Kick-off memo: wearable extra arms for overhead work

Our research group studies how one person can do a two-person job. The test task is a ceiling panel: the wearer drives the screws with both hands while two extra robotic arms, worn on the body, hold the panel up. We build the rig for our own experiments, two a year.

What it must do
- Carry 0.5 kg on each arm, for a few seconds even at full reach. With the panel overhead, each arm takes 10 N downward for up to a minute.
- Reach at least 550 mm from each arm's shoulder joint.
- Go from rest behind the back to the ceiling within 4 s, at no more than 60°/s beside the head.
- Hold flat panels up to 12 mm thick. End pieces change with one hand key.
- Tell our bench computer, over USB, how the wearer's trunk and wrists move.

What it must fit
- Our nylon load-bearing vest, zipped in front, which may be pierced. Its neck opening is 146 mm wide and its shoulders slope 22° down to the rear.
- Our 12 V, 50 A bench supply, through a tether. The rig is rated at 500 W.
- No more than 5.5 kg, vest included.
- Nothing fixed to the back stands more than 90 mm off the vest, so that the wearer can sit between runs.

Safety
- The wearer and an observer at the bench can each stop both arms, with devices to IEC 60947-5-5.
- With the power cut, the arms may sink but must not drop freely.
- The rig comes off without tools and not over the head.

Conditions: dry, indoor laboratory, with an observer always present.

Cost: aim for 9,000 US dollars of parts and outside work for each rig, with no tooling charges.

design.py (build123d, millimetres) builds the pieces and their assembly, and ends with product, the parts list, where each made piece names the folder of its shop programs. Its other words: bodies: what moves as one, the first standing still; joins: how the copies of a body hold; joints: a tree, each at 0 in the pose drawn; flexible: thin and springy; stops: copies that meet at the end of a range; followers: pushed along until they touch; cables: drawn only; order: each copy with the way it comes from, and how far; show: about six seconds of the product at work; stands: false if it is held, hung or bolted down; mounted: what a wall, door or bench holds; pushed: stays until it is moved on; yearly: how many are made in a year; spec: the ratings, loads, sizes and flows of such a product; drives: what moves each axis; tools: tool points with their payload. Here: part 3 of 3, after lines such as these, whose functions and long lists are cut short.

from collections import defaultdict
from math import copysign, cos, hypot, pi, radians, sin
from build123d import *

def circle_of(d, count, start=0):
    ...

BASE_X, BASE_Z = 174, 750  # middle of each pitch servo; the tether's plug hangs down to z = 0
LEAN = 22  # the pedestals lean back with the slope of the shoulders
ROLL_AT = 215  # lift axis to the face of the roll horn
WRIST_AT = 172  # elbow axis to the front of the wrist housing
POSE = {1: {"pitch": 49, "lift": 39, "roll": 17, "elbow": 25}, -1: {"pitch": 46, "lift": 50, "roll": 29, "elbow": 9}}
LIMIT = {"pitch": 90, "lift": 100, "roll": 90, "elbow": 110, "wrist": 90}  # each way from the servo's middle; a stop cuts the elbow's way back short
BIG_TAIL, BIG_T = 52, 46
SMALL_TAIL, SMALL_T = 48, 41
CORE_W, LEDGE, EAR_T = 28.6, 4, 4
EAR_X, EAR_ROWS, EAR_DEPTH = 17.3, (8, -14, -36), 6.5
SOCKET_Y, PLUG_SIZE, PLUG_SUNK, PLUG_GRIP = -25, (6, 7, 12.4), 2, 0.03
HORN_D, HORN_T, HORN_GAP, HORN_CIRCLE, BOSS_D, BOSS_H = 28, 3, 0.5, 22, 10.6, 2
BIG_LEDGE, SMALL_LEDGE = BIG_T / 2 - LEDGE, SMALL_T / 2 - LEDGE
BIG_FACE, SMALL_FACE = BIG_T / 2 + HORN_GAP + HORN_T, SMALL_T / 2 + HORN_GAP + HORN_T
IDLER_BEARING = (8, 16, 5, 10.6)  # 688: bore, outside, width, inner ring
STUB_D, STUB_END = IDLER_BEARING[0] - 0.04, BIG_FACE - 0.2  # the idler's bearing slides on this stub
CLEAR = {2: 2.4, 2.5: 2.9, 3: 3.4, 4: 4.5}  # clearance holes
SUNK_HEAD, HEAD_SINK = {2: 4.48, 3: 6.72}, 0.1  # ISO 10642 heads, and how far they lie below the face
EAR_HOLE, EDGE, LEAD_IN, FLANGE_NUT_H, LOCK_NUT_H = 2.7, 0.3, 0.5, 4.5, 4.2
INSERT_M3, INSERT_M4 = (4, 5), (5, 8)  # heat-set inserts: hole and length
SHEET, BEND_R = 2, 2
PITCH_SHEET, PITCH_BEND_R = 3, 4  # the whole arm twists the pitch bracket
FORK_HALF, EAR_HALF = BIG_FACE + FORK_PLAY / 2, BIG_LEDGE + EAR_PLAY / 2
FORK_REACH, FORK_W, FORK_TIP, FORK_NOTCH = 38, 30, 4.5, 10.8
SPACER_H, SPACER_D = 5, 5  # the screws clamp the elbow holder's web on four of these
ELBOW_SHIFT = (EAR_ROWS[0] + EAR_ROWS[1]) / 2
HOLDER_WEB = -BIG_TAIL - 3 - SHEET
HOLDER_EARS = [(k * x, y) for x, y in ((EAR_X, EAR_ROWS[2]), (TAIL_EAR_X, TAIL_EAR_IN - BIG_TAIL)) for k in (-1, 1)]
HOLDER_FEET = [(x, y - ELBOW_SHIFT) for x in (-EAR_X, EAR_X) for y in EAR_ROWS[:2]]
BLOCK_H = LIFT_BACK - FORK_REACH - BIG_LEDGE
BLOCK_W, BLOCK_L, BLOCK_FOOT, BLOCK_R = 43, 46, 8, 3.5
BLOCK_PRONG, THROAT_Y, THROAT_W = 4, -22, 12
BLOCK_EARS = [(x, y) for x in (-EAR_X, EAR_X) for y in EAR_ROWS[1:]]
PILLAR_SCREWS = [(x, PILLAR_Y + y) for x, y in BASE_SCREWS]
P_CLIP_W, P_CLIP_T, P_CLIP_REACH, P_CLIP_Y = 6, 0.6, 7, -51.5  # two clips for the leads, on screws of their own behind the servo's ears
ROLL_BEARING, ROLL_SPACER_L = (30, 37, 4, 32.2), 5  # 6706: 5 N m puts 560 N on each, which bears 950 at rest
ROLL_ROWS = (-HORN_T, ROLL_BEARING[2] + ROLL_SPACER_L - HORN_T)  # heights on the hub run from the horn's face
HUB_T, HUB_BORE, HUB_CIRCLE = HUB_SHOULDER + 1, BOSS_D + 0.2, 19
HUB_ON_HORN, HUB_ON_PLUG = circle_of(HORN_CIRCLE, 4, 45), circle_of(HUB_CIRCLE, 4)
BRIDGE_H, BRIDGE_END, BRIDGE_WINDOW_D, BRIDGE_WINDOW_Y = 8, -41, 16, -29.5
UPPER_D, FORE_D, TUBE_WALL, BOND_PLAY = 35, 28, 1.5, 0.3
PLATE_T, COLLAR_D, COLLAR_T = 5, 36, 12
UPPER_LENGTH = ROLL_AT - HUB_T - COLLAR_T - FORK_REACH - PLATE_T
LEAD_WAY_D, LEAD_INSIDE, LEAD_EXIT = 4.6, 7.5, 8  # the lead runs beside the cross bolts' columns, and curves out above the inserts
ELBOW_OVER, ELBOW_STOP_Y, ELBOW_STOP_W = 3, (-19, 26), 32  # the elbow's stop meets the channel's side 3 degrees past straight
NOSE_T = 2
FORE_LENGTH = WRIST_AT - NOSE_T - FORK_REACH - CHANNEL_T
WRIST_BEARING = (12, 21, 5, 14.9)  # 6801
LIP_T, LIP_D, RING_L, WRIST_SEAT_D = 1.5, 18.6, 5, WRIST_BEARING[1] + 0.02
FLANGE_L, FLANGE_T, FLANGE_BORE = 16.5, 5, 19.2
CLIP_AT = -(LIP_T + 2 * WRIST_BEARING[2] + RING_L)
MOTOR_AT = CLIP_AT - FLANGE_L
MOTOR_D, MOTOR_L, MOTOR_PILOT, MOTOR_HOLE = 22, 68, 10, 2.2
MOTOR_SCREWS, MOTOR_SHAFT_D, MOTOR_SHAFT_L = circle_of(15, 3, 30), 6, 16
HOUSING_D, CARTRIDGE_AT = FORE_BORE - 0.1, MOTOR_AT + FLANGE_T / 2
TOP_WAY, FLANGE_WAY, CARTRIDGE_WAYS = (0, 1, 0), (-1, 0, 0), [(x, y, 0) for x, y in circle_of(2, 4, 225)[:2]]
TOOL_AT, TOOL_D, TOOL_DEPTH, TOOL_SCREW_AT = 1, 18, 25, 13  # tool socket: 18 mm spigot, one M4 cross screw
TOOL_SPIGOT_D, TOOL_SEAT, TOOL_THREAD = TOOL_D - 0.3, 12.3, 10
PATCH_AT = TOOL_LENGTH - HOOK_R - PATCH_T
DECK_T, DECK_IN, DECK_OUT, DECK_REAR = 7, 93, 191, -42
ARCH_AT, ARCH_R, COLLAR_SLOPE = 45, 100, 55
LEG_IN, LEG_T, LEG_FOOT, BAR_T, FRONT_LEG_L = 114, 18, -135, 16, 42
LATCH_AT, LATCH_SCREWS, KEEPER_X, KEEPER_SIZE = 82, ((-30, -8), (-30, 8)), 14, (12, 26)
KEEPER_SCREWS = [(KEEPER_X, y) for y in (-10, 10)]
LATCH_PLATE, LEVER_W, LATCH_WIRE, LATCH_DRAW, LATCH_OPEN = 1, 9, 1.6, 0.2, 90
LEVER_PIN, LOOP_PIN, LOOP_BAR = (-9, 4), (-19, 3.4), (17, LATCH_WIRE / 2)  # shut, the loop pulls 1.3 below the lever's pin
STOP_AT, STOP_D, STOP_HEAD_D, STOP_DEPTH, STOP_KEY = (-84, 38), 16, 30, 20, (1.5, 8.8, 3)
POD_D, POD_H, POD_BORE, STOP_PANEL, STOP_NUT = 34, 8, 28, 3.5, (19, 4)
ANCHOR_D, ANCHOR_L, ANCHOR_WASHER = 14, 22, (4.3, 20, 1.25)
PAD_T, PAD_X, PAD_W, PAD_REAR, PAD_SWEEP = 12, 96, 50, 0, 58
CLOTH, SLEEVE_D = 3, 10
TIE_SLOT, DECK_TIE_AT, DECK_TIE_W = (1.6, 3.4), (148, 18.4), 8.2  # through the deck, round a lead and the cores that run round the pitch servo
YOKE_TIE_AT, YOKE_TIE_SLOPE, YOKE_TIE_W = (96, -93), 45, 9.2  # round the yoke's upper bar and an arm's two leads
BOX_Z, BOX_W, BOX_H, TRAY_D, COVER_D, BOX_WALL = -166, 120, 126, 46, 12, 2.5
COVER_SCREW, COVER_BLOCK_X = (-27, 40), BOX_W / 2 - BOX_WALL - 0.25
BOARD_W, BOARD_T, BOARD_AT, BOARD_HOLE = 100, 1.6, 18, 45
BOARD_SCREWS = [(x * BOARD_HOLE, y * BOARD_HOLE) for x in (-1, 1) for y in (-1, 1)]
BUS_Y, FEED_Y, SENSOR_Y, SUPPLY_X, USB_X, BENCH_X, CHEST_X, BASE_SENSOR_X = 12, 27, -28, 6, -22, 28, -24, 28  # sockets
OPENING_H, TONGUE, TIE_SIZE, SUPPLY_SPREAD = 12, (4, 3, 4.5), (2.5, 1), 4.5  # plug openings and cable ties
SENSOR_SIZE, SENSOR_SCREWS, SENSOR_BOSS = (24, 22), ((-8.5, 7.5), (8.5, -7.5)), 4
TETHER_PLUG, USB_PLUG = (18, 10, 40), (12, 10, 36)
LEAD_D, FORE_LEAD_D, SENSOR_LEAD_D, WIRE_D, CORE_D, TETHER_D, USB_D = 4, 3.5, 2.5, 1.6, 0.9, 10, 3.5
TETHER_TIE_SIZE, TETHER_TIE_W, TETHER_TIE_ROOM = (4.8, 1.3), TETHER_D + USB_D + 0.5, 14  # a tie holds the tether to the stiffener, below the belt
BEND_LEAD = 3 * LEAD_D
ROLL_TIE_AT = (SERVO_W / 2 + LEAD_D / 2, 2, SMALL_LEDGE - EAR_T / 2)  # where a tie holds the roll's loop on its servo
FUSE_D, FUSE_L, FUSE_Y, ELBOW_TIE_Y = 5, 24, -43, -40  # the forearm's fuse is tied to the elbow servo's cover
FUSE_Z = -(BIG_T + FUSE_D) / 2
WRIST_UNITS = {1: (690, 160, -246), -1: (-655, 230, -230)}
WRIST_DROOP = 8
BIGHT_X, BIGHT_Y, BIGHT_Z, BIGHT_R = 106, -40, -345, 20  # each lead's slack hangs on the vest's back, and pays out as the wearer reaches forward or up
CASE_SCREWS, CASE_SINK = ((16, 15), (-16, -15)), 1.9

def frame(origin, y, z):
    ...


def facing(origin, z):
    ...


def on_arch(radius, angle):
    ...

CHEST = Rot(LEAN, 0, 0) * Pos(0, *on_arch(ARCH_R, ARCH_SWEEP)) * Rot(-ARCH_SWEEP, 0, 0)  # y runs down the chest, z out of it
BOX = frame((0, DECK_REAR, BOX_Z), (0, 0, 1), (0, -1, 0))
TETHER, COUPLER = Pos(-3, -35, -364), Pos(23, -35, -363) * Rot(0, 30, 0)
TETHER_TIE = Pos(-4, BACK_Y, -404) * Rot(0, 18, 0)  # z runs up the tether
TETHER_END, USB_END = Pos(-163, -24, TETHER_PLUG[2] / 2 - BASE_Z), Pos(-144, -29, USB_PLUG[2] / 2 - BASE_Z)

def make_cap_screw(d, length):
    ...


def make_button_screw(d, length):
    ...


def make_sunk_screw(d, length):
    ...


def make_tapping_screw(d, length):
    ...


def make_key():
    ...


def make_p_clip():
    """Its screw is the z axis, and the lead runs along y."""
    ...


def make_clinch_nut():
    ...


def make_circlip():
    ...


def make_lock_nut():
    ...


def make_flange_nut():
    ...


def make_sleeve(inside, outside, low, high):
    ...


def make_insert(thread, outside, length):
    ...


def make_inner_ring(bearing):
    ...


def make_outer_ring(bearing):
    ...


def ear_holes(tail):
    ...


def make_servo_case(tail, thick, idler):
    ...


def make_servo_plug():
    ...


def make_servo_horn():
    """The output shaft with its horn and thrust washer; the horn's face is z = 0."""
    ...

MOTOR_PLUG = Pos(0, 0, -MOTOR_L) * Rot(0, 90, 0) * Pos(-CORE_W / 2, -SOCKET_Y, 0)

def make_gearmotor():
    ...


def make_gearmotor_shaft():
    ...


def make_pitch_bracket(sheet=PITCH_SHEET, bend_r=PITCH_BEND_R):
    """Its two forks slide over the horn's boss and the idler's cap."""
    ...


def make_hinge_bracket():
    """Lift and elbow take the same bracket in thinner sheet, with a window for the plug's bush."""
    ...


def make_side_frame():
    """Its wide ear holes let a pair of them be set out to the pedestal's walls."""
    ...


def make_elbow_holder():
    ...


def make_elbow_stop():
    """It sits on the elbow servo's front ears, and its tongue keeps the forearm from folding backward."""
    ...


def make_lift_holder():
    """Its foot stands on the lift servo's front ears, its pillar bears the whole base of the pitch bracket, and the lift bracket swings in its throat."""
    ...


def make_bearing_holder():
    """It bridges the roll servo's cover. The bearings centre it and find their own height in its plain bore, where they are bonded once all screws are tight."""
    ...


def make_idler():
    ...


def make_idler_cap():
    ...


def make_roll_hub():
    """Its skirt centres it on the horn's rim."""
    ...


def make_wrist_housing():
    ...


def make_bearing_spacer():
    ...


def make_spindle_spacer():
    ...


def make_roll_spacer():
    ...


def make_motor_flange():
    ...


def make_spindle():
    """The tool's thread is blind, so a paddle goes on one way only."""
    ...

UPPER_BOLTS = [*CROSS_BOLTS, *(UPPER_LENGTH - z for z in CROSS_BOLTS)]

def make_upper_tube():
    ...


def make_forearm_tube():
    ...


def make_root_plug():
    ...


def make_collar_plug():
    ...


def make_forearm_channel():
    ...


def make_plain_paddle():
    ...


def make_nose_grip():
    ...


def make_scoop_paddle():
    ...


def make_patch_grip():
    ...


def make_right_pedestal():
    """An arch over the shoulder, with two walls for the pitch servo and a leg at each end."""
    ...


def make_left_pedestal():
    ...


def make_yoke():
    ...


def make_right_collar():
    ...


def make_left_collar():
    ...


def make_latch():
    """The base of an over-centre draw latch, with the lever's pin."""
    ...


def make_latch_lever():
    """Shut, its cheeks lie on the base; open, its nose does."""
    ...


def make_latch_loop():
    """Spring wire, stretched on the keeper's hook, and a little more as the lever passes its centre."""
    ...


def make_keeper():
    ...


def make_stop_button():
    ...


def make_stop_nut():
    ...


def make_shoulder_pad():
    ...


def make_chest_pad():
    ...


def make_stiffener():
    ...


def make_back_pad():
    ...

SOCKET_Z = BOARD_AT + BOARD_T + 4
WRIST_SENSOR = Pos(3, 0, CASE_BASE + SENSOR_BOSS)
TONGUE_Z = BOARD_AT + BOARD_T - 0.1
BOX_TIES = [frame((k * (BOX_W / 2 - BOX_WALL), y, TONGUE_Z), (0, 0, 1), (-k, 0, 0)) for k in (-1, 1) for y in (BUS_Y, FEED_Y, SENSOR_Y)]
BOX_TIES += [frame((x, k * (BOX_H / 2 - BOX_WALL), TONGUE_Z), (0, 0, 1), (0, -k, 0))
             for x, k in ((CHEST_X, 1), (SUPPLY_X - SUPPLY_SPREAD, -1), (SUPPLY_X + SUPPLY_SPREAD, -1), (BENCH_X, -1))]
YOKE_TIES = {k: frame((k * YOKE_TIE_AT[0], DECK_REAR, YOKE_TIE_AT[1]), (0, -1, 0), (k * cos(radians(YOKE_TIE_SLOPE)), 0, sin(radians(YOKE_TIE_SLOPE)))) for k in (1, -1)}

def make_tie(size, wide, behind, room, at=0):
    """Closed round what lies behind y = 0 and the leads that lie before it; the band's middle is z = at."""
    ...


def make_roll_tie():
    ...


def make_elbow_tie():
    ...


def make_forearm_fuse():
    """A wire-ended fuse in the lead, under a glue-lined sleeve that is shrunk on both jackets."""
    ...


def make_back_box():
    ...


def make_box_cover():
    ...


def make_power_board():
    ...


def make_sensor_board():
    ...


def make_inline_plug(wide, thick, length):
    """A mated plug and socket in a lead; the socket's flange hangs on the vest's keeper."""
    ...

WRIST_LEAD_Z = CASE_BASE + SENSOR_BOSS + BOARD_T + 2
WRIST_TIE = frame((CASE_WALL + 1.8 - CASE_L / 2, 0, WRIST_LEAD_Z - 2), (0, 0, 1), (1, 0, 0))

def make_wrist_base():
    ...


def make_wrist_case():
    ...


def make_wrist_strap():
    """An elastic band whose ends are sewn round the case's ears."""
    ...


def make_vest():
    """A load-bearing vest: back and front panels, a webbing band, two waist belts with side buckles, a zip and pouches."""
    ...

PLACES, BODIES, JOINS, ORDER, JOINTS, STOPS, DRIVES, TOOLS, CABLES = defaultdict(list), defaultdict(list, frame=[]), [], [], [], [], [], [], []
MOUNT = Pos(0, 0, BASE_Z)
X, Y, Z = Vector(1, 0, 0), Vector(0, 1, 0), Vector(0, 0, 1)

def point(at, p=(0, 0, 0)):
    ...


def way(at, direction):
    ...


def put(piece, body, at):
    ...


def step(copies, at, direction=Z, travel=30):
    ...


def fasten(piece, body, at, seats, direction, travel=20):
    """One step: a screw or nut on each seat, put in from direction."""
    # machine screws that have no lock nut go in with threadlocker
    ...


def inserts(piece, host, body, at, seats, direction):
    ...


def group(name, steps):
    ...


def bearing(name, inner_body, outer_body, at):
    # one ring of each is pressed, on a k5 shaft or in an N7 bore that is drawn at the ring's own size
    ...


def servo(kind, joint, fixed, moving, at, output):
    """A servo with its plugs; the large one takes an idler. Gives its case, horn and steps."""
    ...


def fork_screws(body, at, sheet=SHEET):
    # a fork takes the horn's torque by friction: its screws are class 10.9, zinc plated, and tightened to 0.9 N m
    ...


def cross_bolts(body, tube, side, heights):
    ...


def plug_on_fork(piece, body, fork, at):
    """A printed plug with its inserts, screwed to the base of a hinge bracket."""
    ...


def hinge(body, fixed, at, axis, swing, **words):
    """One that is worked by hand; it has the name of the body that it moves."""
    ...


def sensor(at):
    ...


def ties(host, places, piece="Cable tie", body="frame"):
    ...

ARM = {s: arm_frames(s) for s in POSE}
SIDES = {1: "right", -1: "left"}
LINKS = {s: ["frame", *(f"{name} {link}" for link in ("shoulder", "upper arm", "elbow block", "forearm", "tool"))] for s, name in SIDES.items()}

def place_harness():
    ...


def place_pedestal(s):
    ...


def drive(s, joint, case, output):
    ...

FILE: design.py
def place_arm(s):
    name, f = SIDES[s], ARM[s]
    _, shoulder, upper, elbow, fore, tool = LINKS[s]

    # upper arm: bracket, root plug and tube
    root = f["lift"] * frame((0, FORK_REACH, 0), -Z, Y)
    tube = root * Pos(0, 0, PLATE_T)
    root_plug, tube_steps = plug_on_fork("Root plug", upper, f["lift"], root)
    upper_tube = put("Upper tube", upper, tube)
    tube_steps += [step(upper_tube, tube, Z, 60), *cross_bolts(upper, tube, s, UPPER_BOLTS[:2])]

    # shoulder: the lift servo takes the upper arm, then the holder slides on from its tail and takes the pitch bracket
    case, horn, steps = servo("Large", f"{name} lift", shoulder, upper, f["lift case"], f["lift"])
    drive(s, "lift", case, horn)
    holder = f["lift case"] * Rot(0, 180, 0) * Pos(0, 0, BIG_LEDGE)
    # the elbow's lead is clipped on top of the holder's foot, the loop from the pitch servo under it, in line with its plug
    feed_clip = holder * Pos(-s * EAR_X, P_CLIP_Y, BLOCK_FOOT) * Rot(0, 0, 90 + 90 * s)
    loop_clip = f["lift case"] * Pos(-s * EAR_X, P_CLIP_Y, SPACER_H - BIG_LEDGE) * Rot(0, 0, 90 + 90 * s)
    # the four short screws keep the nuts in the rear ears
    steps += [fasten("Screw M2.5x4", shoulder, f["lift case"], [(x, y, BIG_LEDGE) for x, y in BLOCK_EARS], Z),
              step(group(upper, tube_steps), f["lift"], Y, 40), *fork_screws(upper, f["lift"]), step(put("Lift holder", shoulder, holder), holder, -Y, 50),
              fasten("Screw M2.5x8", shoulder, holder, [(x, y, BLOCK_PRONG) for x, y in BLOCK_EARS if y > THROAT_Y], Z, 40),
              fasten("Screw M2.5x12", shoulder, holder, [(x, y, BLOCK_FOOT) for x, y in BLOCK_EARS if y < THROAT_Y], Z, 40),
              step(put("P-clip", shoulder, feed_clip), feed_clip, Z, 40), fasten("Screw M2.5x6", shoulder, feed_clip, [(0, 0, 2 * P_CLIP_T)], Z, 40),
              fasten("Spacer", shoulder, loop_clip, [(0, 0, -SPACER_H)], Z, 45), step(put("P-clip", shoulder, loop_clip), loop_clip, Z, 40),
              fasten("Screw M2.5x12", shoulder, loop_clip, [(0, 0, 2 * P_CLIP_T)], Z, 50), step(put("Pitch bracket", shoulder, f["pitch"]), holder),
              fasten("Screw M3x8", shoulder, holder, [(x, y, BLOCK_H + PITCH_SHEET) for x, y in PILLAR_SCREWS], Z)]
    order = [step(group(shoulder, steps), f["pitch"], Y, 40), *fork_screws(shoulder, f["pitch"], PITCH_SHEET)]

    # elbow block: the roll servo's horn and the hub stay with the tube; its case carries the bearing holder and the elbow servo
    case, horn, steps = servo("Small", f"{name} roll", elbow, upper, f["roll case"], f["roll"])
    drive(s, "roll", case, horn)
    on_horn, bridge, at = f["roll"] * Pos(0, 0, SMALL_FACE) * Rot(0, 0, -90 * s), f["roll case"] * Pos(0, 0, SMALL_LEDGE), f["elbow case"]
    collar = on_horn * Pos(0, 0, HUB_T)
    holder, hub, plug = put("Bearing holder", elbow, bridge), put("Roll hub", upper, on_horn), put("Collar plug", upper, collar)
    outer, inner = (bearing("Roll bearing", upper, elbow, on_horn * Pos(0, 0, z)) for z in ROLL_ROWS)
    spacer = put("Roll spacer", upper, on_horn * Pos(0, 0, ROLL_ROWS[1] - ROLL_SPACER_L))
    # retaining compound holds the outer rings, which a second press fit would pinch
    JOINS.extend(join for rings in (outer, inner) for join in ([rings[0], hub, "press"], [rings[1], holder, "glue"]))
    JOINS.extend([spigot, upper_tube, "glue"] for spigot in (root_plug, plug))
    fitting = group(f"{name} collar plug", [{"put": [plug]}, inserts("Insert M3", plug, upper, collar, [(x, y, 0) for x, y in HUB_ON_PLUG], -Z)])
    support = group(f"{name} roll hub", [{"put": [hub]}, *(step(ring, on_horn, -Z, 20) for ring in (inner, spacer, outer)), step(fitting, on_horn, Z, 10),
                                         fasten("Sunk screw M3x16", upper, on_horn, [(x, y, HEAD_SINK) for x, y in HUB_ON_PLUG], -Z)])
    saddle = put("Elbow holder", elbow, at)
    steps += [step(holder, on_horn), step(support, on_horn), fasten("Screw M2.5x14", upper, on_horn, [(x, y, HUB_T) for x, y in HUB_ON_HORN], Z, 85),
              fasten("Screw M2.5x12", elbow, bridge, [(x, y, BRIDGE_H) for x, y in BLOCK_EARS], Z),
              fasten("Spacer", elbow, at, [(x, HOLDER_WEB - SPACER_H, z) for x, z in HOLDER_FEET], Y), step(saddle, at, Y),
              fasten("Screw M2.5x12", elbow, at, [(x, HOLDER_WEB + SHEET, z) for x, z in HOLDER_FEET], Y, 30)]
    roll_tie = ties(case, [f["roll case"] * Pos(0, 0, ROLL_TIE_AT[2]) * Rot(0, 90 - 90 * s, 0)], "Roll tie", elbow)
    case, horn, servo_steps = servo("Large", f"{name} elbow", elbow, fore, at, f["elbow"])
    drive(s, "elbow", case, horn)
    steps += [step(group(f"{name} elbow servo", servo_steps), at, Y, 40),
              *(fasten("Screw M2.5x6", elbow, at, [(x, y, k * (EAR_HALF + SHEET)) for x, y in HOLDER_EARS], k * Z) for k in (1, -1))]
    flank = at * Rot(0, 90 + 90 * s, 0)  # the side to which the forearm would fold backward
    stop = put("Elbow stop", elbow, flank)
    steps += [step(stop, flank, X, 15),
              *(fasten("Screw M2.5x6", elbow, flank, [(EAR_X, y, k * (EAR_HALF + SHEET)) for y in EAR_ROWS[:2]], k * Z) for k in (1, -1))]
    fuse = put("Forearm fuse", elbow, at * facing((0, FUSE_Y, FUSE_Z), Y))
    elbow_tie = ties(saddle, [at * frame((0, ELBOW_TIE_Y, 0), Z, -Y)], "Elbow tie", elbow)
    JOINS.append([*elbow_tie["put"], fuse, "tie"])
    steps += [step(fuse, at, -Z), elbow_tie, roll_tie]
    order += [step(group(elbow, steps), tube, Z, 60), *cross_bolts(upper, tube, s, UPPER_BOLTS[2:])]

    # wrist cartridge: the bearings are pressed on the spindle by their inner rings, and slide into the housing with the gearmotor behind them
    at, motor = f["wrist"], f["wrist"] * Pos(0, 0, MOTOR_AT)
    housing, spindle, wide = put("Wrist housing", fore, at), put("Spindle", tool, at), WRIST_BEARING[2]
    front, rear = (bearing("Wrist bearing", tool, fore, at * Pos(0, 0, -LIP_T - wide - k * (wide + RING_L))) for k in (0, 1))
    JOINS.extend([rings[0], spindle, "press"] for rings in (front, rear))
    spacers = [put(piece, body, at * Pos(0, 0, -LIP_T - wide - RING_L)) for piece, body in (("Spindle spacer", tool), ("Bearing spacer", fore))]
    case, shaft, key = put("Gearmotor", fore, motor), put("Gearmotor shaft", tool, motor), put("Key", tool, motor)
    drive(s, "wrist", case, shaft)
    flange, plug, clip = put("Motor flange", fore, motor), put("Servo plug", fore, motor * MOTOR_PLUG), put("Circlip", tool, at * Pos(0, 0, CLIP_AT))
    JOINS.extend([[plug, case, "press"], [key, shaft, "press"], [clip, spindle, "snap"]])
    geared = group(f"{name} gearmotor", [{"put": [case, shaft]}, step(key, at, X, 10), step(plug, at, -Z, 10), step(flange, at),
                                         fasten("Screw M2x8", fore, motor, [(x, y, FLANGE_T) for x, y in MOTOR_SCREWS], Z, 25)])
    running = group(f"{name} spindle", [{"put": [spindle]}, *(step(ring, at, -Z, 35) for ring in (front, *spacers, rear, clip))])
    radial = lambda piece, d, out: fasten(piece, fore, at, [Vector(out) * d / 2 + (0, 0, CARTRIDGE_AT)], Vector(out), 10)
    cartridge = group(f"{name} wrist", [{"put": [housing]}, step(running, at, -Z, 80), step(geared, at, -Z, 40), radial("Sunk screw M2x6", HOUSING_D - 2 * HEAD_SINK, FLANGE_WAY)])

    # forearm and tool
    root = f["elbow"] * frame((0, FORK_REACH, 0), -Z, Y)
    channel, steps = plug_on_fork("Forearm channel", fore, f["elbow"], root)
    tube = put("Forearm tube", fore, at * Pos(0, 0, -NOSE_T - FORE_LENGTH))
    JOINS.append([tube, channel, "glue"])
    STOPS.append({"joint": f"{name} elbow", "at": -ELBOW_OVER - POSE[s]["elbow"], "between": [stop, channel]})
    steps += [step(tube, root, Z, 50), step(cartridge, root, Z, 110), radial("Screw M3x8", FORE_D, TOP_WAY),
              *(radial("Sunk screw M2x6", FORE_D - 2 * HEAD_SINK, out) for out in CARTRIDGE_WAYS)]
    at = at * Pos(0, 0, TOOL_AT)
    paddle = put("Plain paddle" if s > 0 else "Scoop paddle", tool, at)
    grip = put("Nose grip" if s > 0 else "Patch grip", tool, at)
    JOINS.append([grip, paddle, "glue"])
    TOOLS.append({"on": paddle, "at": point(at, (0, 0, PATCH_AT)), "payload_kg": 0.5})
    return order + [step(group(fore, steps), f["elbow"], Y, 40), *fork_screws(fore, f["elbow"]),
                    step(group(tool, [{"put": [paddle]}, step(grip, at, Y + 3 * Z, 40)]), at),
                    fasten("Button screw M4x12", tool, at, [(0, -TOOL_SEAT, TOOL_SCREW_AT)], -Y)]


def wrist_unit(s):
    return MOUNT * Pos(*WRIST_UNITS[s]) * Rot(0, 0, 90 - 90 * s) * Rot(0, WRIST_DROOP, 0)


def place_wrist_unit(s):
    at = wrist_unit(s)
    base, case, strap = (put(piece, "frame", at) for piece in ("Wrist base", "Wrist case", "Wrist strap"))
    JOINS.append([strap, case, "sew"])
    steps = [{"put": [base]}, *sensor(at * WRIST_SENSOR), ties(base, [at * WRIST_TIE]), step(case, at),
             fasten("Tapping screw 2.2x6.5", "frame", at, [(x, y, CASE_SINK) for x, y in CASE_SCREWS], -Z), {"put": [strap], "in_place": "threaded"}]
    return [step(group(f"{SIDES[s]} wrist unit", steps), at)]


def place_latch():
    at = MOUNT * CHEST * Pos(0, LATCH_AT, 0)
    keeper, base = put("Latch keeper", "right collar", at), put("Latch", "left collar", at)
    lever, loop = put("Latch lever", "latch lever", at), put("Latch loop", "latch loop", at)
    hinge("latch lever", "left collar", at * Pos(LEVER_PIN[0], 0, LEVER_PIN[1]), Y, (0, LATCH_OPEN), holds_by=[loop, keeper])
    hinge("latch loop", "latch lever", at * Pos(LOOP_PIN[0], 0, LOOP_PIN[1]), -Y, (0, LATCH_OPEN), holds_by=[loop, keeper])
    STOPS.extend({"joint": "latch lever", "at": angle, "between": [lever, base]} for angle in (0, LATCH_OPEN))
    screws = lambda body, seats, z: fasten("Tapping screw 2.9x9.5", body, at, [(x, y, z) for x, y in seats], Z)
    return [step(keeper, at), screws("right collar", KEEPER_SCREWS, 0), {"put": [base, lever, loop], "path": [[3, 0, 0], [30 * v for v in way(at, Z)]]},
            screws("left collar", LATCH_SCREWS, LATCH_PLATE)]


def place_fittings():
    box = MOUNT * BOX
    cover = put("Box cover", "frame", box)
    cover_steps = [{"put": [cover]}] + [inserts("Insert M4", cover, "frame", box, [(k * COVER_BLOCK_X, *COVER_SCREW)], k * X) for k in SIDES]
    plugs = [step(put(piece, "frame", MOUNT * at), at, Z, 40)
             for piece, at in (("USB coupler", COUPLER), ("USB coupler", USB_END), ("Tether connector", TETHER), ("Tether connector", TETHER_END))]
    return [*plugs, step(put("Power board", "frame", box * Pos(0, 0, BOARD_AT)), box, Z, 40),
            fasten("Screw M3x6", "frame", box, [(x, y, BOARD_AT + BOARD_T) for x, y in BOARD_SCREWS], Z, 40),
            ties("Back box-1", [box * at for at in BOX_TIES]), ties("Yoke-1", [MOUNT * at for at in YOKE_TIES.values()], "Harness tie"),
            ties("Stiffener-1", [MOUNT * TETHER_TIE * Rot(0, 0, 180)], "Tether tie"), step(group("cover", cover_steps), box),
            *(fasten("Screw M4x10", "frame", box, [(k * BOX_W / 2, *COVER_SCREW)], k * X) for k in SIDES)]


MAIN_STEPS = place_harness()
for side in SIDES:
    MAIN_STEPS += place_pedestal(side)
MAIN_STEPS += place_latch() + place_fittings()
for side in SIDES:
    MAIN_STEPS += place_arm(side)
for side in SIDES:
    MAIN_STEPS += place_wrist_unit(side)

# ---- Electrics
# Supply: 12 V, 50 A from the bench supply, by the tether (2 x 4 mm2 and the stop loop) to the power board. All ten drives stalled take 41 A,
#   with the roll servos limited to 3.5 A each in their settings.
# Drive rails: one for both shoulders and one for both elbows, 21 and 20 A at stall, each behind a monostable 30 A changeover relay, with a clamp diode
#   for what the motors give back. Each cluster stalls at 10.4 A or less, and has a 10 A blade fuse, an XT30 socket and a lead of its own (2 x 1 mm2
#   in FEP, and the RS-485 pair).
# Each arm: the shoulder's lead feeds the pitch and lift servos, the elbow's the roll and elbow servos and, through a 2 A fuse where the section
#   steps down to 2 x 0.33 mm2, the forearm gearmotor (1.2 A). The heavy cores run round each servo, not through it; short 0.33 mm2 tails are
#   spliced to them for both of its plugs, so that a 3 A contact carries 2.6 A at stall. The pair goes from the board to pitch and lift, and joins
#   the elbow's lead at its P-clip. Each drive holds its own driver and absolute encoder; none has a brake or a fan.
# Stop: the coils of both relays are fed through the observer's button on the bench and the chest button, in series and of one type. Either one cuts the
#   drives. Each rail then falls from the supply onto 0.24 ohm, as it does when the supply fails: the motors work as generators, and an arm
#   sinks at about 100 deg/s instead of falling. One contact does both, so the supply never meets the braking resistors.
# Start: a pulse from the controller sets a latch that the stop loop itself feeds. So releasing a button starts nothing, and a reset of the
#   controller drops nothing. It reads the loop and both rails, and turns the servos off by the bus if a rail outlives the loop. It reads their
#   heat too, lowers the arms before a servo trips, and drops the relays if one does.
# Logic rails: 5 V, 0.2 A and 3.3 V, 50 mA from the controller module, fused ahead of the relay, for the bus transceiver and the sensors.
#   The computer on the bench speaks to the module by the USB lead.
# Sensors: three inertial boards, each on a four-core lead (3.3 V, ground, I2C) to its own channel of the I2C switch.
# Relief: the tether is tied to the stiffener, and the leads in the box, on the yoke and in the wrist cases. Each loop is held at both ends, short
#   of its plugs: pitch by a tie on the deck and a P-clip, lift by a P-clip and the root plug's ribs, roll by the collar plug's curved way and a
#   tie round its servo, elbow by a tie round its servo and the channel's ribs. With the channel's screws slackened, the forearm's loop can be
#   drawn in, and lets the wrist cartridge come out.
LEAD_X, PLUG_TAIL, PLUG_HEAD = CORE_W / 2 + 2.5, SOCKET_Y - PLUG_SIZE[1] / 2, SOCKET_Y + PLUG_SIZE[1] / 2
SOCKET_IN = BOARD_W / 2 - 9


def on(body, at, *stations):
    return [[body, point(at, p), way(at, direction)] for p, direction in stations]


def cable(d, finish, *runs):
    CABLES.append({"d": d, "finish": finish, "through": [station for run in runs for station in run]})


def into_box(s, y, d):
    """Through the side wall and over the tongue to a socket."""
    return on("frame", MOUNT * BOX, *[((s * x, y, z), -s * X) for x, z in ((66, TONGUE_Z + d / 2), (53, TONGUE_Z + d / 2), (SOCKET_IN, SOCKET_Z))])


def past_yoke(s, k):
    """Under the tie on the yoke's bar: k is 1 for the outer lead and -1 for the inner."""
    return on("frame", MOUNT * YOKE_TIES[s], ((-s * k * (LEAD_D / 2 + 0.1), LEAD_D / 2, 0), (-s * 0.3, 0, -1)))


def round_tail(body, at, tail, z):
    """The heavy cores' way from one plug of a servo to the other."""
    x, y = LEAD_X - BEND_LEAD, 3 - tail
    return on(body, at, ((LEAD_X, PLUG_TAIL, z), -Y), ((LEAD_X, y, z), -Y), ((x, y - BEND_LEAD, z), -X), ((-x, y - BEND_LEAD, z), -X), ((-LEAD_X, y, z), Y), ((-LEAD_X, PLUG_TAIL, z), Y))


def route_arm(s):
    f, leaned = ARM[s], MOUNT * Rot(LEAN, 0, 0)
    _, shoulder, upper, elbow, fore, _ = LINKS[s]
    x, white, black, beside = s * LEAD_X, "white plastic", "black plastic", LEAD_D / 2 + 0.3

    # shoulder: from the box to the pitch servo, round it, and on to the lift servo
    low, tied, apart = LEAD_D / 2 - BIG_TAIL, DECK_TIE_AT[0] - BASE_X, (DECK_TIE_W - LEAD_D) / 2
    lead, link = (s * (DECK_TIE_AT[1] + k * apart) for k in (1, -1))
    from_pitch = lambda k: on("frame", f["pitch case"], ((k * x, PLUG_TAIL, 2), -Y), ((k * x, low + BEND_LEAD, 2), -Y), ((k * (x + s), low, 2 - BEND_LEAD), (k * s * 0.2, 0, -1)),
                              ((k * lead, low, tied + 2), -Z), ((k * lead, low, tied - 2), -Z))
    cable(LEAD_D, white, from_pitch(-1), on("frame", leaned, ((s * 131, -18, -34), (-s * 0.2, 0, 1)), ((s * 126, -31, -19), (-s * 0.2, -1, 0)), ((s * 124, -47, -33), (-s * 0.1, -0.5, -1))),
          on("frame", MOUNT, ((s * 114, -45, -69), (-s * 0.7, -0.3, -1))), past_yoke(s, 1), on("frame", MOUNT, ((s * 89, -54, -134), (-s * 0.2, -0.3, -1))), into_box(s, BUS_Y, LEAD_D))
    cable(LEAD_D, white, on("frame", f["pitch case"], ((-x - s, low, 2 - BEND_LEAD), -Z), ((-link, low, tied - 2), -Z), ((0, low, tied - 2 - s * link), s * X),
                            ((link, low, tied - 2), Z), ((x + s, low, 2 - BEND_LEAD), Z)))
    loop = {1: [((129, 29, -22), (-0.4, -0.2, 1)), ((116, 21, 12), (-1, -0.3, 0.8)), ((94, 6, 34), (-0.1, -0.7, 1)), ((110, -32, 66), (0.8, -1, 0.2))],
            -1: [((-126, 31, -18), (0.6, -0.3, 0.8)), ((-100, 10, 2), (0.1, -1, 0.4)), ((-112, -34, 24), (-0.4, -0.8, 0.7))]}[s]
    outboard, lifted = EAR_X + P_CLIP_REACH, P_CLIP_T + LEAD_D / 2
    clip = lambda k, z, *ys, heading=Y: [((k * s * outboard, P_CLIP_Y + y, z - BIG_LEDGE), heading) for y in ys]
    cable(LEAD_D, white, from_pitch(1), on("frame", MOUNT, *loop), on(shoulder, f["lift case"], *clip(-1, SPACER_H + lifted, -8, P_CLIP_W / 2), ((-x, PLUG_TAIL, -LEAD_D), (s * 0.3, 1, 0.3))))
    cable(LEAD_D, black, round_tail(shoulder, f["lift case"], BIG_TAIL, beside))

    # elbow: from the box through a P-clip, round the idler's side of the lift joint and up the tube to the roll servo
    groove, out = FORK_REACH + LEAD_D / 2, ROLL_AT - HUB_T - LEAD_EXIT
    feed = {1: [((90, 3, 25), (0.1, -0.5, 1)), ((108, -22, 44), (1, -0.7, 0))], -1: [((-101, -12, 11), (-0.4, -0.9, 0.6))]}[s]
    from_box = into_box(s, FEED_Y, LEAD_D)[::-1] + on("frame", MOUNT, ((s * 83, -54, -118), (-s * 0.25, -0.5, -1))) + past_yoke(s, -1) + \
        on("frame", MOUNT, ((s * 109, -45, -68), (-s * 0.7, -0.3, -1))) + on("frame", leaned, ((s * 118, -46, -34), (-s * 0.1, -0.7, -1)), ((s * 114, -24, -24), (s * 0.3, -1, 0.1)))
    tie_x, tie_y, tie_z = ROLL_TIE_AT
    cable(LEAD_D, white, [[body, p, [-v for v in heading]] for body, p, heading in from_box], on("frame", leaned, ((s * 98, 2, -8), (-s * 0.3, 0.3, 1))), on("frame", MOUNT, *feed),
          on(shoulder, f["lift case"], *clip(1, -BLOCK_FOOT - lifted, -4, 20), ((s * 24, 8, -48), (-s * 0.3, 1, -0.4))),
          on(upper, f["lift"], ((s * 14, groove - 2, -52), (-s, 0.3, 0.1)), ((0, groove, -34), Z), ((0, groove, LEAD_INSIDE - BEND_LEAD), Z), ((0, groove + BEND_LEAD, LEAD_INSIDE), Y),
             ((0, out - BEND_LEAD, LEAD_INSIDE), Y), ((0, out, LEAD_INSIDE + BEND_LEAD), Z)),
          on(elbow, f["roll case"], ((s * 44, 30, 41), (0, 1, -0.15)), ((s * 32, 41, 37), (-s, 0, -0.2)), ((s * 20, 27, 33), (s * 0.15, -1, -0.2)), ((s * tie_x, tie_y, tie_z + 2), -Z),
             ((s * tie_x, tie_y, tie_z), -Z), ((s * tie_x, tie_y - BEND_LEAD, beside), -Y), ((x, PLUG_HEAD, beside), (-s * 0.8, -1, 0))))
    cable(WIRE_D, black, on(shoulder, f["lift case"], ((x, PLUG_HEAD, -beside), Y), ((s * 24, -14, -8), (s * 0.5, 0, -1)), ((s * 26, -18, -21), (0, -0.6, -1)),
                            *clip(1, (LEAD_D + WIRE_D) / 2 - BLOCK_FOOT - lifted, 20, P_CLIP_W / 2 + 1, heading=-Y)))
    cable(LEAD_D, black, round_tail(elbow, f["roll case"], SMALL_TAIL, 0))
    for k in (-1, 1):
        cable(LEAD_D, white if k < 0 else black, on(elbow, f["roll case"], ((k * x, PLUG_HEAD, -beside), (k * s * 0.4, 1, 0)), ((k * s * 24, -8, -8), (k * s * 0.25, 0.7, -0.7)),
                                                    ((k * s * 24, ELBOW_SHIFT, -22), (-k * s * 0.25, 0, -1))),
              on(elbow, f["elbow case"], ((-k * s * 18.5, ELBOW_TIE_Y, 0), (k * s * 0.25, 1, 0)), ((-k * x, PLUG_TAIL, 0), Y)))

    # forearm: the heavy cores go on round the roll servo's head to the fuse, and the thin lead starts behind it
    cable(LEAD_D, white, on(elbow, f["roll case"], ((-x, PLUG_HEAD, beside), (-s * 0.8, 1, 0)), *[((-s * tie_x, y, beside), Y) for y in (-10, 8)], ((-s * 11, 21, -2), (s, 0.3, -0.6))),
          on(elbow, f["elbow case"], ((0, FUSE_Y - FUSE_L / 2, FUSE_Z), Y)))
    groove = FORK_REACH + FORE_LEAD_D / 2
    cable(FORE_LEAD_D, white, on(elbow, f["elbow case"], ((0, FUSE_Y + FUSE_L / 2, FUSE_Z), Y), ((-s * 3, -16, -34), (-s * 0.4, 1, -0.9)), ((-s * 10, 10, -48), (s * 0.1, 1, -0.2))),
          on(fore, f["elbow"], ((0, groove, -36), Z), ((0, groove, -11), Z), ((0, groove + 11, 0), Y), ((0, WRIST_AT + MOTOR_AT - MOTOR_L + PLUG_SUNK - PLUG_SIZE[0], 0), Y)))


def route_wrist(s):
    sag = {1: [((622, 156, -260), (-0.6, 0, -1)), ((580, 146, -285), (-1, -0.2, -0.2)), ((500, 128, -300), (-1, -0.3, -0.3)), ((410, 100, -323), (-1, -0.3, 0)), ((257, 50, -255), (-1, -0.4, 0.4))],
           -1: [((-500, 200, -215), (1, -0.3, 0.1)), ((-330, 125, -195), (1, -0.5, 0))]}[s]
    bight = [((s * (BIGHT_X + x), BIGHT_Y, BIGHT_Z + z), heading) for x, z, heading in ((BIGHT_R, 3 * BIGHT_R, -Z), (BIGHT_R, 0, -Z), (0, -BIGHT_R, -s * X), (-BIGHT_R, 0, Z))]
    cable(SENSOR_LEAD_D, "black rubber", on("frame", wrist_unit(s), *[((x, 0, WRIST_LEAD_Z - dip), -X) for x, dip in ((-6, 0), (-14, 0.7), (-42, 0.7))]), on("frame", MOUNT, *sag),
          on("frame", MOUNT, ((s * 150, -20, -255), (-s, -0.5, 0)), *bight, ((s * 92, -45, -232), (-s * 0.2, -0.4, 1))), into_box(s, SENSOR_Y, SENSOR_LEAD_D))


def route_back():
    box, leaned, chest = MOUNT * BOX, MOUNT * Rot(LEAN, 0, 0), MOUNT * CHEST
    leaving = lambda x: on("frame", box, ((x, -SOCKET_IN, SOCKET_Z), -Y), ((x, -BOX_H / 2 - 3, SOCKET_Z), -Y))
    level = BOX_WALL + SENSOR_BOSS + BOARD_T + 2
    for k, colour in zip((1.5, 0.5, -0.5, -1.5), ("red", "yellow", "blue", "black")):
        x = BASE_SENSOR_X + 2.5 * k
        cable(CORE_D, f"{colour} plastic", on("frame", box, ((1.25 * k, SENSOR_SIZE[0] / 2 - 2, level), Y), ((x, 51, level), Y), ((x, 58, (level + SOCKET_Z) / 2), Z),
                                              ((x, 51, SOCKET_Z), -Y), ((x, SOCKET_IN, SOCKET_Z), -Y)))
    # the chest button's two wires are glued behind the collar half and in the corner between the left deck and its pad, with a bow over the hinge
    for k in (-0.9, 0.9):
        x, under = WIRE_D / 2 + 0.2 - PAD_X, DECK_T + 1.9 + k
        cable(WIRE_D, "white plastic", on("left collar", chest, ((STOP_AT[0], STOP_AT[1] - k, POD_H - STOP_DEPTH), -Z), ((STOP_AT[0] - 6, STOP_AT[1] - k, -BAR_T - 1.5), -X),
                                          ((k - 102, STOP_AT[1] - 10, -BAR_T - 1), -Y)),
              on("frame", chest, ((k - 85, 8, -BAR_T - 2), -Y), ((x + k, -10, -BAR_T + 1), -Y)),
              on("frame", leaned, *[((x, *on_arch(ARCH_R - under, a)), (0, -cos(radians(a)), sin(radians(a)))) for a in (58, 40, 20, 0)], ((x, -36, -BIG_TAIL - under), -Y)),
              on("frame", MOUNT, ((-87, -43, -82 - k), (0.7, -1, -0.3)), ((-36, -62.5 - k, -94), X)),
              on("frame", box, *[((CHEST_X + k, y, z), -Y) for y, z in ((BOX_H / 2, TONGUE_Z + 1), (BOX_H / 2 - 6, TONGUE_Z + 1), (SOCKET_IN, SOCKET_Z))]))
    tied = lambda x, d: on("frame", box, *[((x, y - BOX_H / 2, TONGUE_Z + d / 2), -Y) for y in (7, -3)])
    for k, finish in ((-1, "red rubber"), (1, "black rubber")):
        cable(LEAD_D, finish, leaving(SUPPLY_X + 3.6 * k)[:1], tied(SUPPLY_X + SUPPLY_SPREAD * k, LEAD_D), on("frame", MOUNT, ((4 + 3 * k, -48, -285), (0, 0.3, -1))),
              on("frame", MOUNT * TETHER, ((3 * k - 2, 0, 20), -Z)))
    for k in (-1, 1):
        cable(WIRE_D, "black rubber", leaving(BENCH_X + 1.25 * k)[:1], tied(BENCH_X + k, WIRE_D), on("frame", MOUNT, ((72 + k, -42, -265), (0.2, 0.3, -1)), ((52, -36, -304 - k), (-1, 0, -0.4))),
              on("frame", MOUNT * TETHER, ((5.5 + k, 0, 20), -Z)))
    fall = [((-33, -37, -450), (-0.55, 0, -1)), ((-62, -34, -510), (-0.45, 0.05, -1)), ((-124, -28, -635), (-0.5, 0, -1)), ((-146, -25, -672), (-0.55, 0, -1))]
    in_tie = lambda x: on("frame", MOUNT * TETHER_TIE, ((x, TETHER_D / 2 - TETHER_TIE_ROOM, 0), -Z))
    cable(TETHER_D, "black rubber", on("frame", MOUNT * TETHER, ((0, 0, -20), -Z)), in_tie((TETHER_D - TETHER_TIE_W) / 2), on("frame", MOUNT, *fall), on("frame", MOUNT * TETHER_END, ((0, 0, 20), -Z)))
    cable(USB_D, "white plastic", leaving(USB_X), on("frame", MOUNT, ((-8, -56, -280), (0.5, 0.2, -1)), ((34, -42, -317), (0.6, 0.2, -1))), on("frame", MOUNT * COUPLER, ((0, 0, 18), -Z)))
    cable(USB_D, "white plastic", on("frame", MOUNT * COUPLER, ((0, 0, -18), -Z)), in_tie((TETHER_TIE_W - USB_D) / 2), on("frame", MOUNT * Pos(6, -5, 0), *fall), on("frame", MOUNT * USB_END, ((0, 0, 18), -Z)))


for side in SIDES:
    route_arm(side)
    route_wrist(side)
route_back()

if __name__ == "__main__":
    def copies(piece, shape):
        return [at * shape for at in PLACES[piece]]

    assembly = Compound(children=[
        *copies("Vest", make_vest()),  # Vest
        *copies("Stiffener", make_stiffener()),  # Stiffener
        *copies("Back pad", make_back_pad()),  # Back pad
        *copies("Vest sleeve", make_sleeve(CLEAR[4], SLEEVE_D, 0, CLOTH)),  # Vest sleeve
        *copies("Vest washer", make_sleeve(*ANCHOR_WASHER[:2], 0, ANCHOR_WASHER[2])),  # Vest washer
        *copies("Yoke", make_yoke()),  # Yoke
        *copies("Right pedestal", make_right_pedestal()),  # Right pedestal
        *copies("Left pedestal", make_left_pedestal()),  # Left pedestal
        *copies("Right collar", make_right_collar()),  # Right collar
        *copies("Left collar", make_left_collar()),  # Left collar
        *copies("Shoulder pad", make_shoulder_pad()),  # Shoulder pad
        *copies("Chest pad", make_chest_pad()),  # Chest pad
        *copies("Latch", make_latch()),  # Latch
        *copies("Latch lever", make_latch_lever()),  # Latch lever
        *copies("Latch loop", make_latch_loop()),  # Latch loop
        *copies("Latch keeper", make_keeper()),  # Latch keeper
        *copies("Stop button", make_stop_button()),  # Stop button
        *copies("Stop button ring", make_stop_nut()),  # Stop button ring
        *copies("Back box", make_back_box()),  # Back box
        *copies("Box cover", make_box_cover()),  # Box cover
        *copies("Power board", make_power_board()),  # Power board
        *copies("Sensor board", make_sensor_board()),  # Sensor board
        *copies("Tether connector", make_inline_plug(*TETHER_PLUG)),  # Tether connector
        *copies("USB coupler", make_inline_plug(*USB_PLUG)),  # USB coupler
        *copies("Cable tie", make_tie(TIE_SIZE, *TONGUE[:2], LEAD_D, TIE_SIZE[0] / 2 + 0.35)),  # Cable tie
        *copies("Harness tie", make_tie(TIE_SIZE, YOKE_TIE_W, BAR_T, LEAD_D)),  # Harness tie
        *copies("Tether tie", make_tie(TETHER_TIE_SIZE, TETHER_TIE_W, CLOTH + SHEET, TETHER_TIE_ROOM)),  # Tether tie
        *copies("Deck tie", make_tie(TIE_SIZE, DECK_TIE_W, DECK_T, LEAD_D)),  # Deck tie
        *copies("Roll tie", make_roll_tie()),  # Roll tie
        *copies("Elbow tie", make_elbow_tie()),  # Elbow tie
        *copies("Forearm fuse", make_forearm_fuse()),  # Forearm fuse

        *copies("P-clip", make_p_clip()),  # P-clip
        *copies("Wrist base", make_wrist_base()),  # Wrist base
        *copies("Wrist case", make_wrist_case()),  # Wrist case
        *copies("Wrist strap", make_wrist_strap()),  # Wrist strap
        *copies("Large servo", make_servo_case(BIG_TAIL, BIG_T, idler=True)),  # Large servo
        *copies("Large servo horn", make_servo_horn()),  # Large servo horn
        *copies("Small servo", make_servo_case(SMALL_TAIL, SMALL_T, idler=False)),  # Small servo
        *copies("Small servo horn", make_servo_horn()),  # Small servo horn
        *copies("Servo plug", make_servo_plug()),  # Servo plug
        *copies("Idler", make_idler()),  # Idler
        *copies("Idler cap", make_idler_cap()),  # Idler cap
        *copies("Idler bearing inner ring", make_inner_ring(IDLER_BEARING)),  # Idler bearing inner ring
        *copies("Idler bearing outer ring", make_outer_ring(IDLER_BEARING)),  # Idler bearing outer ring
        *copies("Side frame", make_side_frame()),  # Side frame
        *copies("Pitch bracket", make_pitch_bracket()),  # Pitch bracket
        *copies("Hinge bracket", make_hinge_bracket()),  # Hinge bracket
        *copies("Lift holder", make_lift_holder()),  # Lift holder
        *copies("Elbow holder", make_elbow_holder()),  # Elbow holder
        *copies("Elbow stop", make_elbow_stop()),  # Elbow stop
        *copies("Spacer", make_sleeve(EAR_HOLE, SPACER_D, 0, SPACER_H)),  # Spacer
        *copies("Root plug", make_root_plug()),  # Root plug
        *copies("Upper tube", make_upper_tube()),  # Upper tube
        *copies("Collar plug", make_collar_plug()),  # Collar plug
        *copies("Roll hub", make_roll_hub()),  # Roll hub
        *copies("Roll spacer", make_roll_spacer()),  # Roll spacer
        *copies("Bearing holder", make_bearing_holder()),  # Bearing holder
        *copies("Roll bearing inner ring", make_inner_ring(ROLL_BEARING)),  # Roll bearing inner ring
        *copies("Roll bearing outer ring", make_outer_ring(ROLL_BEARING)),  # Roll bearing outer ring
        *copies("Forearm channel", make_forearm_channel()),  # Forearm channel
        *copies("Forearm tube", make_forearm_tube()),  # Forearm tube
        *copies("Wrist housing", make_wrist_housing()),  # Wrist housing
        *copies("Wrist bearing inner ring", make_inner_ring(WRIST_BEARING)),  # Wrist bearing inner ring
        *copies("Wrist bearing outer ring", make_outer_ring(WRIST_BEARING)),  # Wrist bearing outer ring
        *copies("Bearing spacer", make_bearing_spacer()),  # Bearing spacer
        *copies("Spindle spacer", make_spindle_spacer()),  # Spindle spacer
        *copies("Motor flange", make_motor_flange()),  # Motor flange
        *copies("Gearmotor", make_gearmotor()),  # Gearmotor
        *copies("Gearmotor shaft", make_gearmotor_shaft()),  # Gearmotor shaft
        *copies("Spindle", make_spindle()),  # Spindle
        *copies("Plain paddle", make_plain_paddle()),  # Plain paddle
        *copies("Scoop paddle", make_scoop_paddle()),  # Scoop paddle
        *copies("Nose grip", make_nose_grip()),  # Nose grip
        *copies("Patch grip", make_patch_grip()),  # Patch grip
        *copies("Screw M2x8", make_cap_screw(2, 8)),  # Screw M2x8
        *copies("Screw M2.5x4", make_cap_screw(2.5, 4)),  # Screw M2.5x4
        *copies("Screw M2.5x5", make_cap_screw(2.5, 5)),  # Screw M2.5x5
        *copies("Screw M2.5x6", make_cap_screw(2.5, 6)),  # Screw M2.5x6
        *copies("Screw M2.5x8", make_cap_screw(2.5, 8)),  # Screw M2.5x8
        *copies("Screw M2.5x12", make_cap_screw(2.5, 12)),  # Screw M2.5x12
        *copies("Screw M2.5x14", make_cap_screw(2.5, 14)),  # Screw M2.5x14
        *copies("Screw M3x6", make_cap_screw(3, 6)),  # Screw M3x6
        *copies("Screw M3x8", make_cap_screw(3, 8)),  # Screw M3x8
        *copies("Screw M4x10", make_cap_screw(4, 10)),  # Screw M4x10
        *copies("Screw M4x25", make_cap_screw(4, 25)),  # Screw M4x25
        *copies("Screw M4x45", make_cap_screw(4, 45)),  # Screw M4x45
        *copies("Sunk screw M2x6", make_sunk_screw(2, 6)),  # Sunk screw M2x6
        *copies("Sunk screw M3x16", make_sunk_screw(3, 16)),  # Sunk screw M3x16
        *copies("Button screw M3x8", make_button_screw(3, 8)),  # Button screw M3x8
        *copies("Button screw M3x12", make_button_screw(3, 12)),  # Button screw M3x12
        *copies("Button screw M4x12", make_button_screw(4, 12)),  # Button screw M4x12
        *copies("Button screw M4x30", make_button_screw(4, 30)),  # Button screw M4x30
        *copies("Tapping screw 2.2x6.5", make_tapping_screw(2.2, 6.5)),  # Tapping screw 2.2x6.5
        *copies("Tapping screw 2.9x9.5", make_tapping_screw(2.9, 9.5)),  # Tapping screw 2.9x9.5
        *copies("Key", make_key()),  # Key
        *copies("Clinch nut M3", make_clinch_nut()),  # Clinch nut M3
        *copies("Circlip", make_circlip()),  # Circlip
        *copies("Flange nut M4", make_flange_nut()),  # Flange nut M4
        *copies("Lock nut M4", make_lock_nut()),  # Lock nut M4
        *copies("Insert M3", make_insert(3, *INSERT_M3)),  # Insert M3
        *copies("Insert M4", make_insert(4, *INSERT_M4)),  # Insert M4
    ])


def made(material, finish, *names):
    return {name: {"folder": name.lower().replace(" ", "_"), "material": material, "finish": finish} for name in names}


def tapped(d, pitch, start, end):
    return {"male": False, "d": d, "pitch": pitch, "from": list(start), "to": list(end)}


def servo_pieces(kind, name, grams, tail, ledge, more):
    ears = [tapped(2.5, 0.45, (x, y, k * ledge), (x, y, k * (ledge - (EAR_T if y in EAR_ROWS[1:] else EAR_DEPTH)))) for x, y in ear_holes(tail) for k in (-1, 1)]
    horn = [tapped(2.5, 0.45, (x, y, 0), (x, y, -HORN_T)) for x, y in circle_of(HORN_CIRCLE, 8)]
    return {f"{kind} servo": {"bought": name, "finish": "#1c1c1e plastic", "material": "PA6-GF30", "grams": grams - 12, "threads": ears + more},
            f"{kind} servo horn": {"bought": name, "finish": "aluminium", "material": "aluminium 6061-T6", "grams": 12, "threads": horn}}


def reach_for(*angles):
    """A pose of both arms by the servos' own angles: pitch, lift, roll, elbow, wrist."""
    return {f"{SIDES[s]} {joint}": angle - POSE[s].get(joint, 0) for s in SIDES for joint, angle in zip(LIMIT, angles)}


GEARMOTOR = "bus servo gearmotor 22 mm, coreless, planetary 190:1, 12 V 2.5 N m, absolute encoder, RS-485 driver, 6 mm shaft with keyseat"
BLACK = "#18181a anodised"
STOP_BUTTON = "emergency stop switch 16 mm to IEC 60947-5-5, 30 mm mushroom head, twist release, direct-opening contact, 24 V 3 A"
DRAW_LATCH = "over-centre draw latch 30 mm with wire loop and keeper, 400 N"
ROLL_BALL_BEARING = "thin-section ball bearing 6706-ZZ, 30 x 37 x 4"
STANDARD = {"Screw": "ISO4762", "Button screw": "ISO7380", "Tapping screw": "TAPPING", "Sunk screw": "ISO10642"}
FORK_SCREW_SIZES = [f"M2.5x{sheet + HORN_T}" for sheet in (SHEET, PITCH_SHEET)]

product = {
    "name": "Shoulder-worn supernumerary robotic arms",
    "yearly": 2,
    "pieces": {
        **made("PA12", "#ece5d0 plastic", "Yoke", "Right pedestal", "Left pedestal", "Right collar", "Left collar", "Collar plug", "Forearm channel", "Plain paddle", "Scoop paddle"),
        **made("PA12", "#f2f1ec plastic", "Back box", "Box cover", "Wrist base", "Wrist case"),
        **made("PA12", "#cfe04a plastic", "Root plug"),
        **made("aluminium 5052-H32", BLACK, "Pitch bracket", "Hinge bracket", "Side frame", "Elbow holder", "Elbow stop"),
        **made("aluminium 6061-T6", BLACK, "Lift holder", "Bearing holder", "Wrist housing"),
        **made("aluminium 6061-T6", "aluminium", "Idler", "Idler cap", "Roll hub", "Roll spacer", "Bearing spacer", "Spindle spacer", "Motor flange"),
        **made("aluminium 7075-T6", "aluminium", "Spindle", "Stiffener"),
        **made("foam", "black foam", "Shoulder pad", "Chest pad", "Back pad"),
        **made("rubber", "black rubber", "Nose grip"),
        **made("rubber", "#d6d0bc rubber", "Patch grip"),
        **made("FR4", "black plastic", "Power board"),
        **made("FR4", "green plastic", "Sensor board"),
        **servo_pieces("Large", "bus servo MX-106R, 12 V 5.2 A, 8.4 N m, spur gears 225:1, 12-bit encoder", 153, BIG_TAIL, BIG_LEDGE,
                       [tapped(3, 0.5, (0, 0, -STUB_END), (0, 0, 7 - STUB_END))]),
        **servo_pieces("Small", "bus servo MX-64R, 12 V 4.1 A, 6 N m, spur gears 200:1, 12-bit encoder", 135, SMALL_TAIL, SMALL_LEDGE, []),
        "Gearmotor": {"bought": GEARMOTOR, "finish": "blackened steel", "material": "steel C45", "grams": 115,
                      "threads": [tapped(2, 0.4, (x, y, 0), (x, y, -4.5)) for x, y in MOTOR_SCREWS]},
        "Gearmotor shaft": {"bought": GEARMOTOR, "finish": "steel", "material": "steel C45", "grams": 5},
        "Key": {"bought": "parallel key DIN 6885 A, 2 x 2 x 8", "finish": "steel", "material": "steel C45", "grams": 0.2},
        **{piece: {"bought": f"carbon fibre tube {d} x {d - 2 * TUBE_WALL:g}, roll-wrapped, {length:g} long", "finish": "#202124 plastic", "material": "carbon fibre", "grams": grams}
           for piece, d, length, grams in (("Upper tube", UPPER_D, UPPER_LENGTH, 36.5), ("Forearm tube", FORE_D, FORE_LENGTH, 24))},
        "Servo plug": {"bought": "keyed bus plug, 4 poles at 2.5 mm, 3 A a contact", "finish": "white plastic", "material": "PA6", "grams": 0.5},
        "Tether connector": {"bought": "keyed inline connector, 2 poles 60 A and 2 signal poles", "finish": "#46505e plastic", "material": "PA6", "grams": 14},
        "USB coupler": {"bought": "USB plug and socket, inline", "finish": "white plastic", "material": "PVC", "grams": 8},
        **{piece: {"bought": f"cable tie {size[0]} mm", "finish": f"{colour} plastic", "material": "PA6", "grams": grams, "flexible": True}
           for piece, size, colour, grams in (("Cable tie", TIE_SIZE, "white", 0.1), ("Harness tie", TIE_SIZE, "white", 0.2), ("Deck tie", TIE_SIZE, "white", 0.2),
                                              ("Roll tie", TIE_SIZE, "black", 0.6), ("Elbow tie", TIE_SIZE, "black", 0.5), ("Tether tie", TETHER_TIE_SIZE, "white", 0.5))},
        "Forearm fuse": {"bought": "wire-ended fuse 2 A slow, 32 V, in a heat-shrink sleeve 5 x 24", "finish": "black plastic", "material": "PVC", "grams": 0.6},
        "P-clip": {"bought": "P-clip for a 4 mm cable", "finish": "black plastic", "material": "PA6", "grams": 0.2},
        "Spacer": {"bought": "round spacer 2.7 x 5 x 5", "finish": BLACK, "material": "aluminium 6061-T6", "grams": 0.2},
        "Vest sleeve": {"bought": "spacer sleeve 4.5 x 10 x 3", "finish": "aluminium", "material": "aluminium 6061-T6", "grams": 0.5},
        "Vest washer": {"bought": "penny washer 4.3 x 20 x 1.25", "finish": "stainless steel", "material": "stainless steel 304", "grams": 3},
        "Vest": {"bought": "nylon load-bearing vest with zip, pouches and side straps", "finish": "#17171a fabric", "material": "fabric", "grams": 620},
        "Wrist strap": {"bought": "elastic wrist band 20 mm", "finish": "#17171a fabric", "material": "fabric", "grams": 5},
        **{piece: {"bought": DRAW_LATCH, "finish": "stainless steel", "material": "stainless steel 304", "grams": grams} for piece, grams in (("Latch", 7), ("Latch lever", 6), ("Latch keeper", 4))},
        "Latch loop": {"bought": DRAW_LATCH, "finish": "stainless steel", "material": "stainless spring steel 301", "grams": 1.5, "flexible": True},
        "Stop button": {"bought": STOP_BUTTON, "finish": "red plastic", "material": "PA6", "grams": 18,
                        "threads": [{"male": True, "d": STOP_D, "pitch": 1, "from": [0, 0, 0], "to": [0, 0, -10]}]},
        "Stop button ring": {"bought": "hexagon panel nut M16x1, 19 across", "finish": "steel", "material": "brass C360", "grams": 3, "threads": [tapped(STOP_D, 1, (0, 0, 0), (0, 0, -STOP_NUT[1]))]},
        **{f"{place} bearing {ring} ring": {"bought": f"BEARING {size}"} for place, size in (("Idler", 688), ("Wrist", 6801)) for ring in ("inner", "outer")},
        **{f"Roll bearing {ring} ring": {"bought": ROLL_BALL_BEARING, "finish": "steel", "material": "bearing steel 100Cr6", "grams": grams} for ring, grams in (("inner", 3), ("outer", 4))},
        **{piece: {"bought": f"{STANDARD[kind]} {size}", "finish": "stainless steel"} for piece in PLACES for kind, _, size in [piece.rpartition(" ")] if kind in STANDARD},
        **{f"Screw {size}": {"bought": f"{STANDARD['Screw']} {size} 10.9", "finish": "zinc steel"} for size in FORK_SCREW_SIZES},  # one class for each of these sizes, so that none is mixed up
        "Flange nut M4": {"bought": "flange nut DIN 6923, M4", "finish": "stainless steel", "material": "stainless steel 304", "grams": 1.2,
                          "threads": [tapped(4, 0.7, (0, 0, 0), (0, 0, FLANGE_NUT_H))]},
        "Lock nut M4": {"bought": "all-metal lock nut DIN 980, M4", "finish": "stainless steel", "material": "stainless steel 304", "grams": 0.8,
                        "threads": [tapped(4, 0.7, (0, 0, 0), (0, 0, LOCK_NUT_H))]},
        "Clinch nut M3": {"bought": "CLINCH M3"},
        "Circlip": {"bought": "circlip DIN 471, 12 x 1", "finish": "blackened steel", "material": "spring steel", "grams": 0.5, "flexible": True},
        "Insert M3": {"bought": "INSERT M3x5"},
        "Insert M4": {"bought": "INSERT M4x8"},
    },
    "bodies": BODIES,
    "joins": JOINS,
    "joints": JOINTS,  # each arm's ranges are the joints' own; within them the controller keeps the arms off the wearer and his wrist leads
    "stops": STOPS,
    "followers": [{"joint": "latch loop", "between": ["Latch loop-1", "Right collar-1"], "pushed": True}],  # as the lever is lifted, the loop slides along the collar and off the hook
    "drives": DRIVES,
    "tools": TOOLS,
    "cables": CABLES,
    "order": ORDER + MAIN_STEPS,  # each lead is threaded and plugged before the piece that covers it goes on, and has no step
    "show": [
        {"move": reach_for(60, -50, 0, 20, 0), "seconds": 1.5},
        {"move": reach_for(15, 5, -20, 30, 60), "seconds": 1},
        {"move": reach_for(75, 88, 0, 80, 2), "seconds": 1.5},
        {"move": reach_for(62, 88, 0, 62, 2), "seconds": 1},
        {"move": reach_for(62, 80, 35, 62, 13), "seconds": 0.8},
        {"move": {axis["joint"]: 0 for axis in DRIVES}, "seconds": 1.2},
    ],
    "stands": False,
    "mounted": ["Vest-1", "Wrist strap-1", "Wrist strap-2"],
    "spec": {"grams": 4500, "volts": 12, "watts": 500,
             "loads": [{"on": tool["on"], "newtons": 10, "way": [0, 0, -1], "at": tool["at"]} for tool in TOOLS]},  # a panel overhead, held briefly with the upper arms upright
}
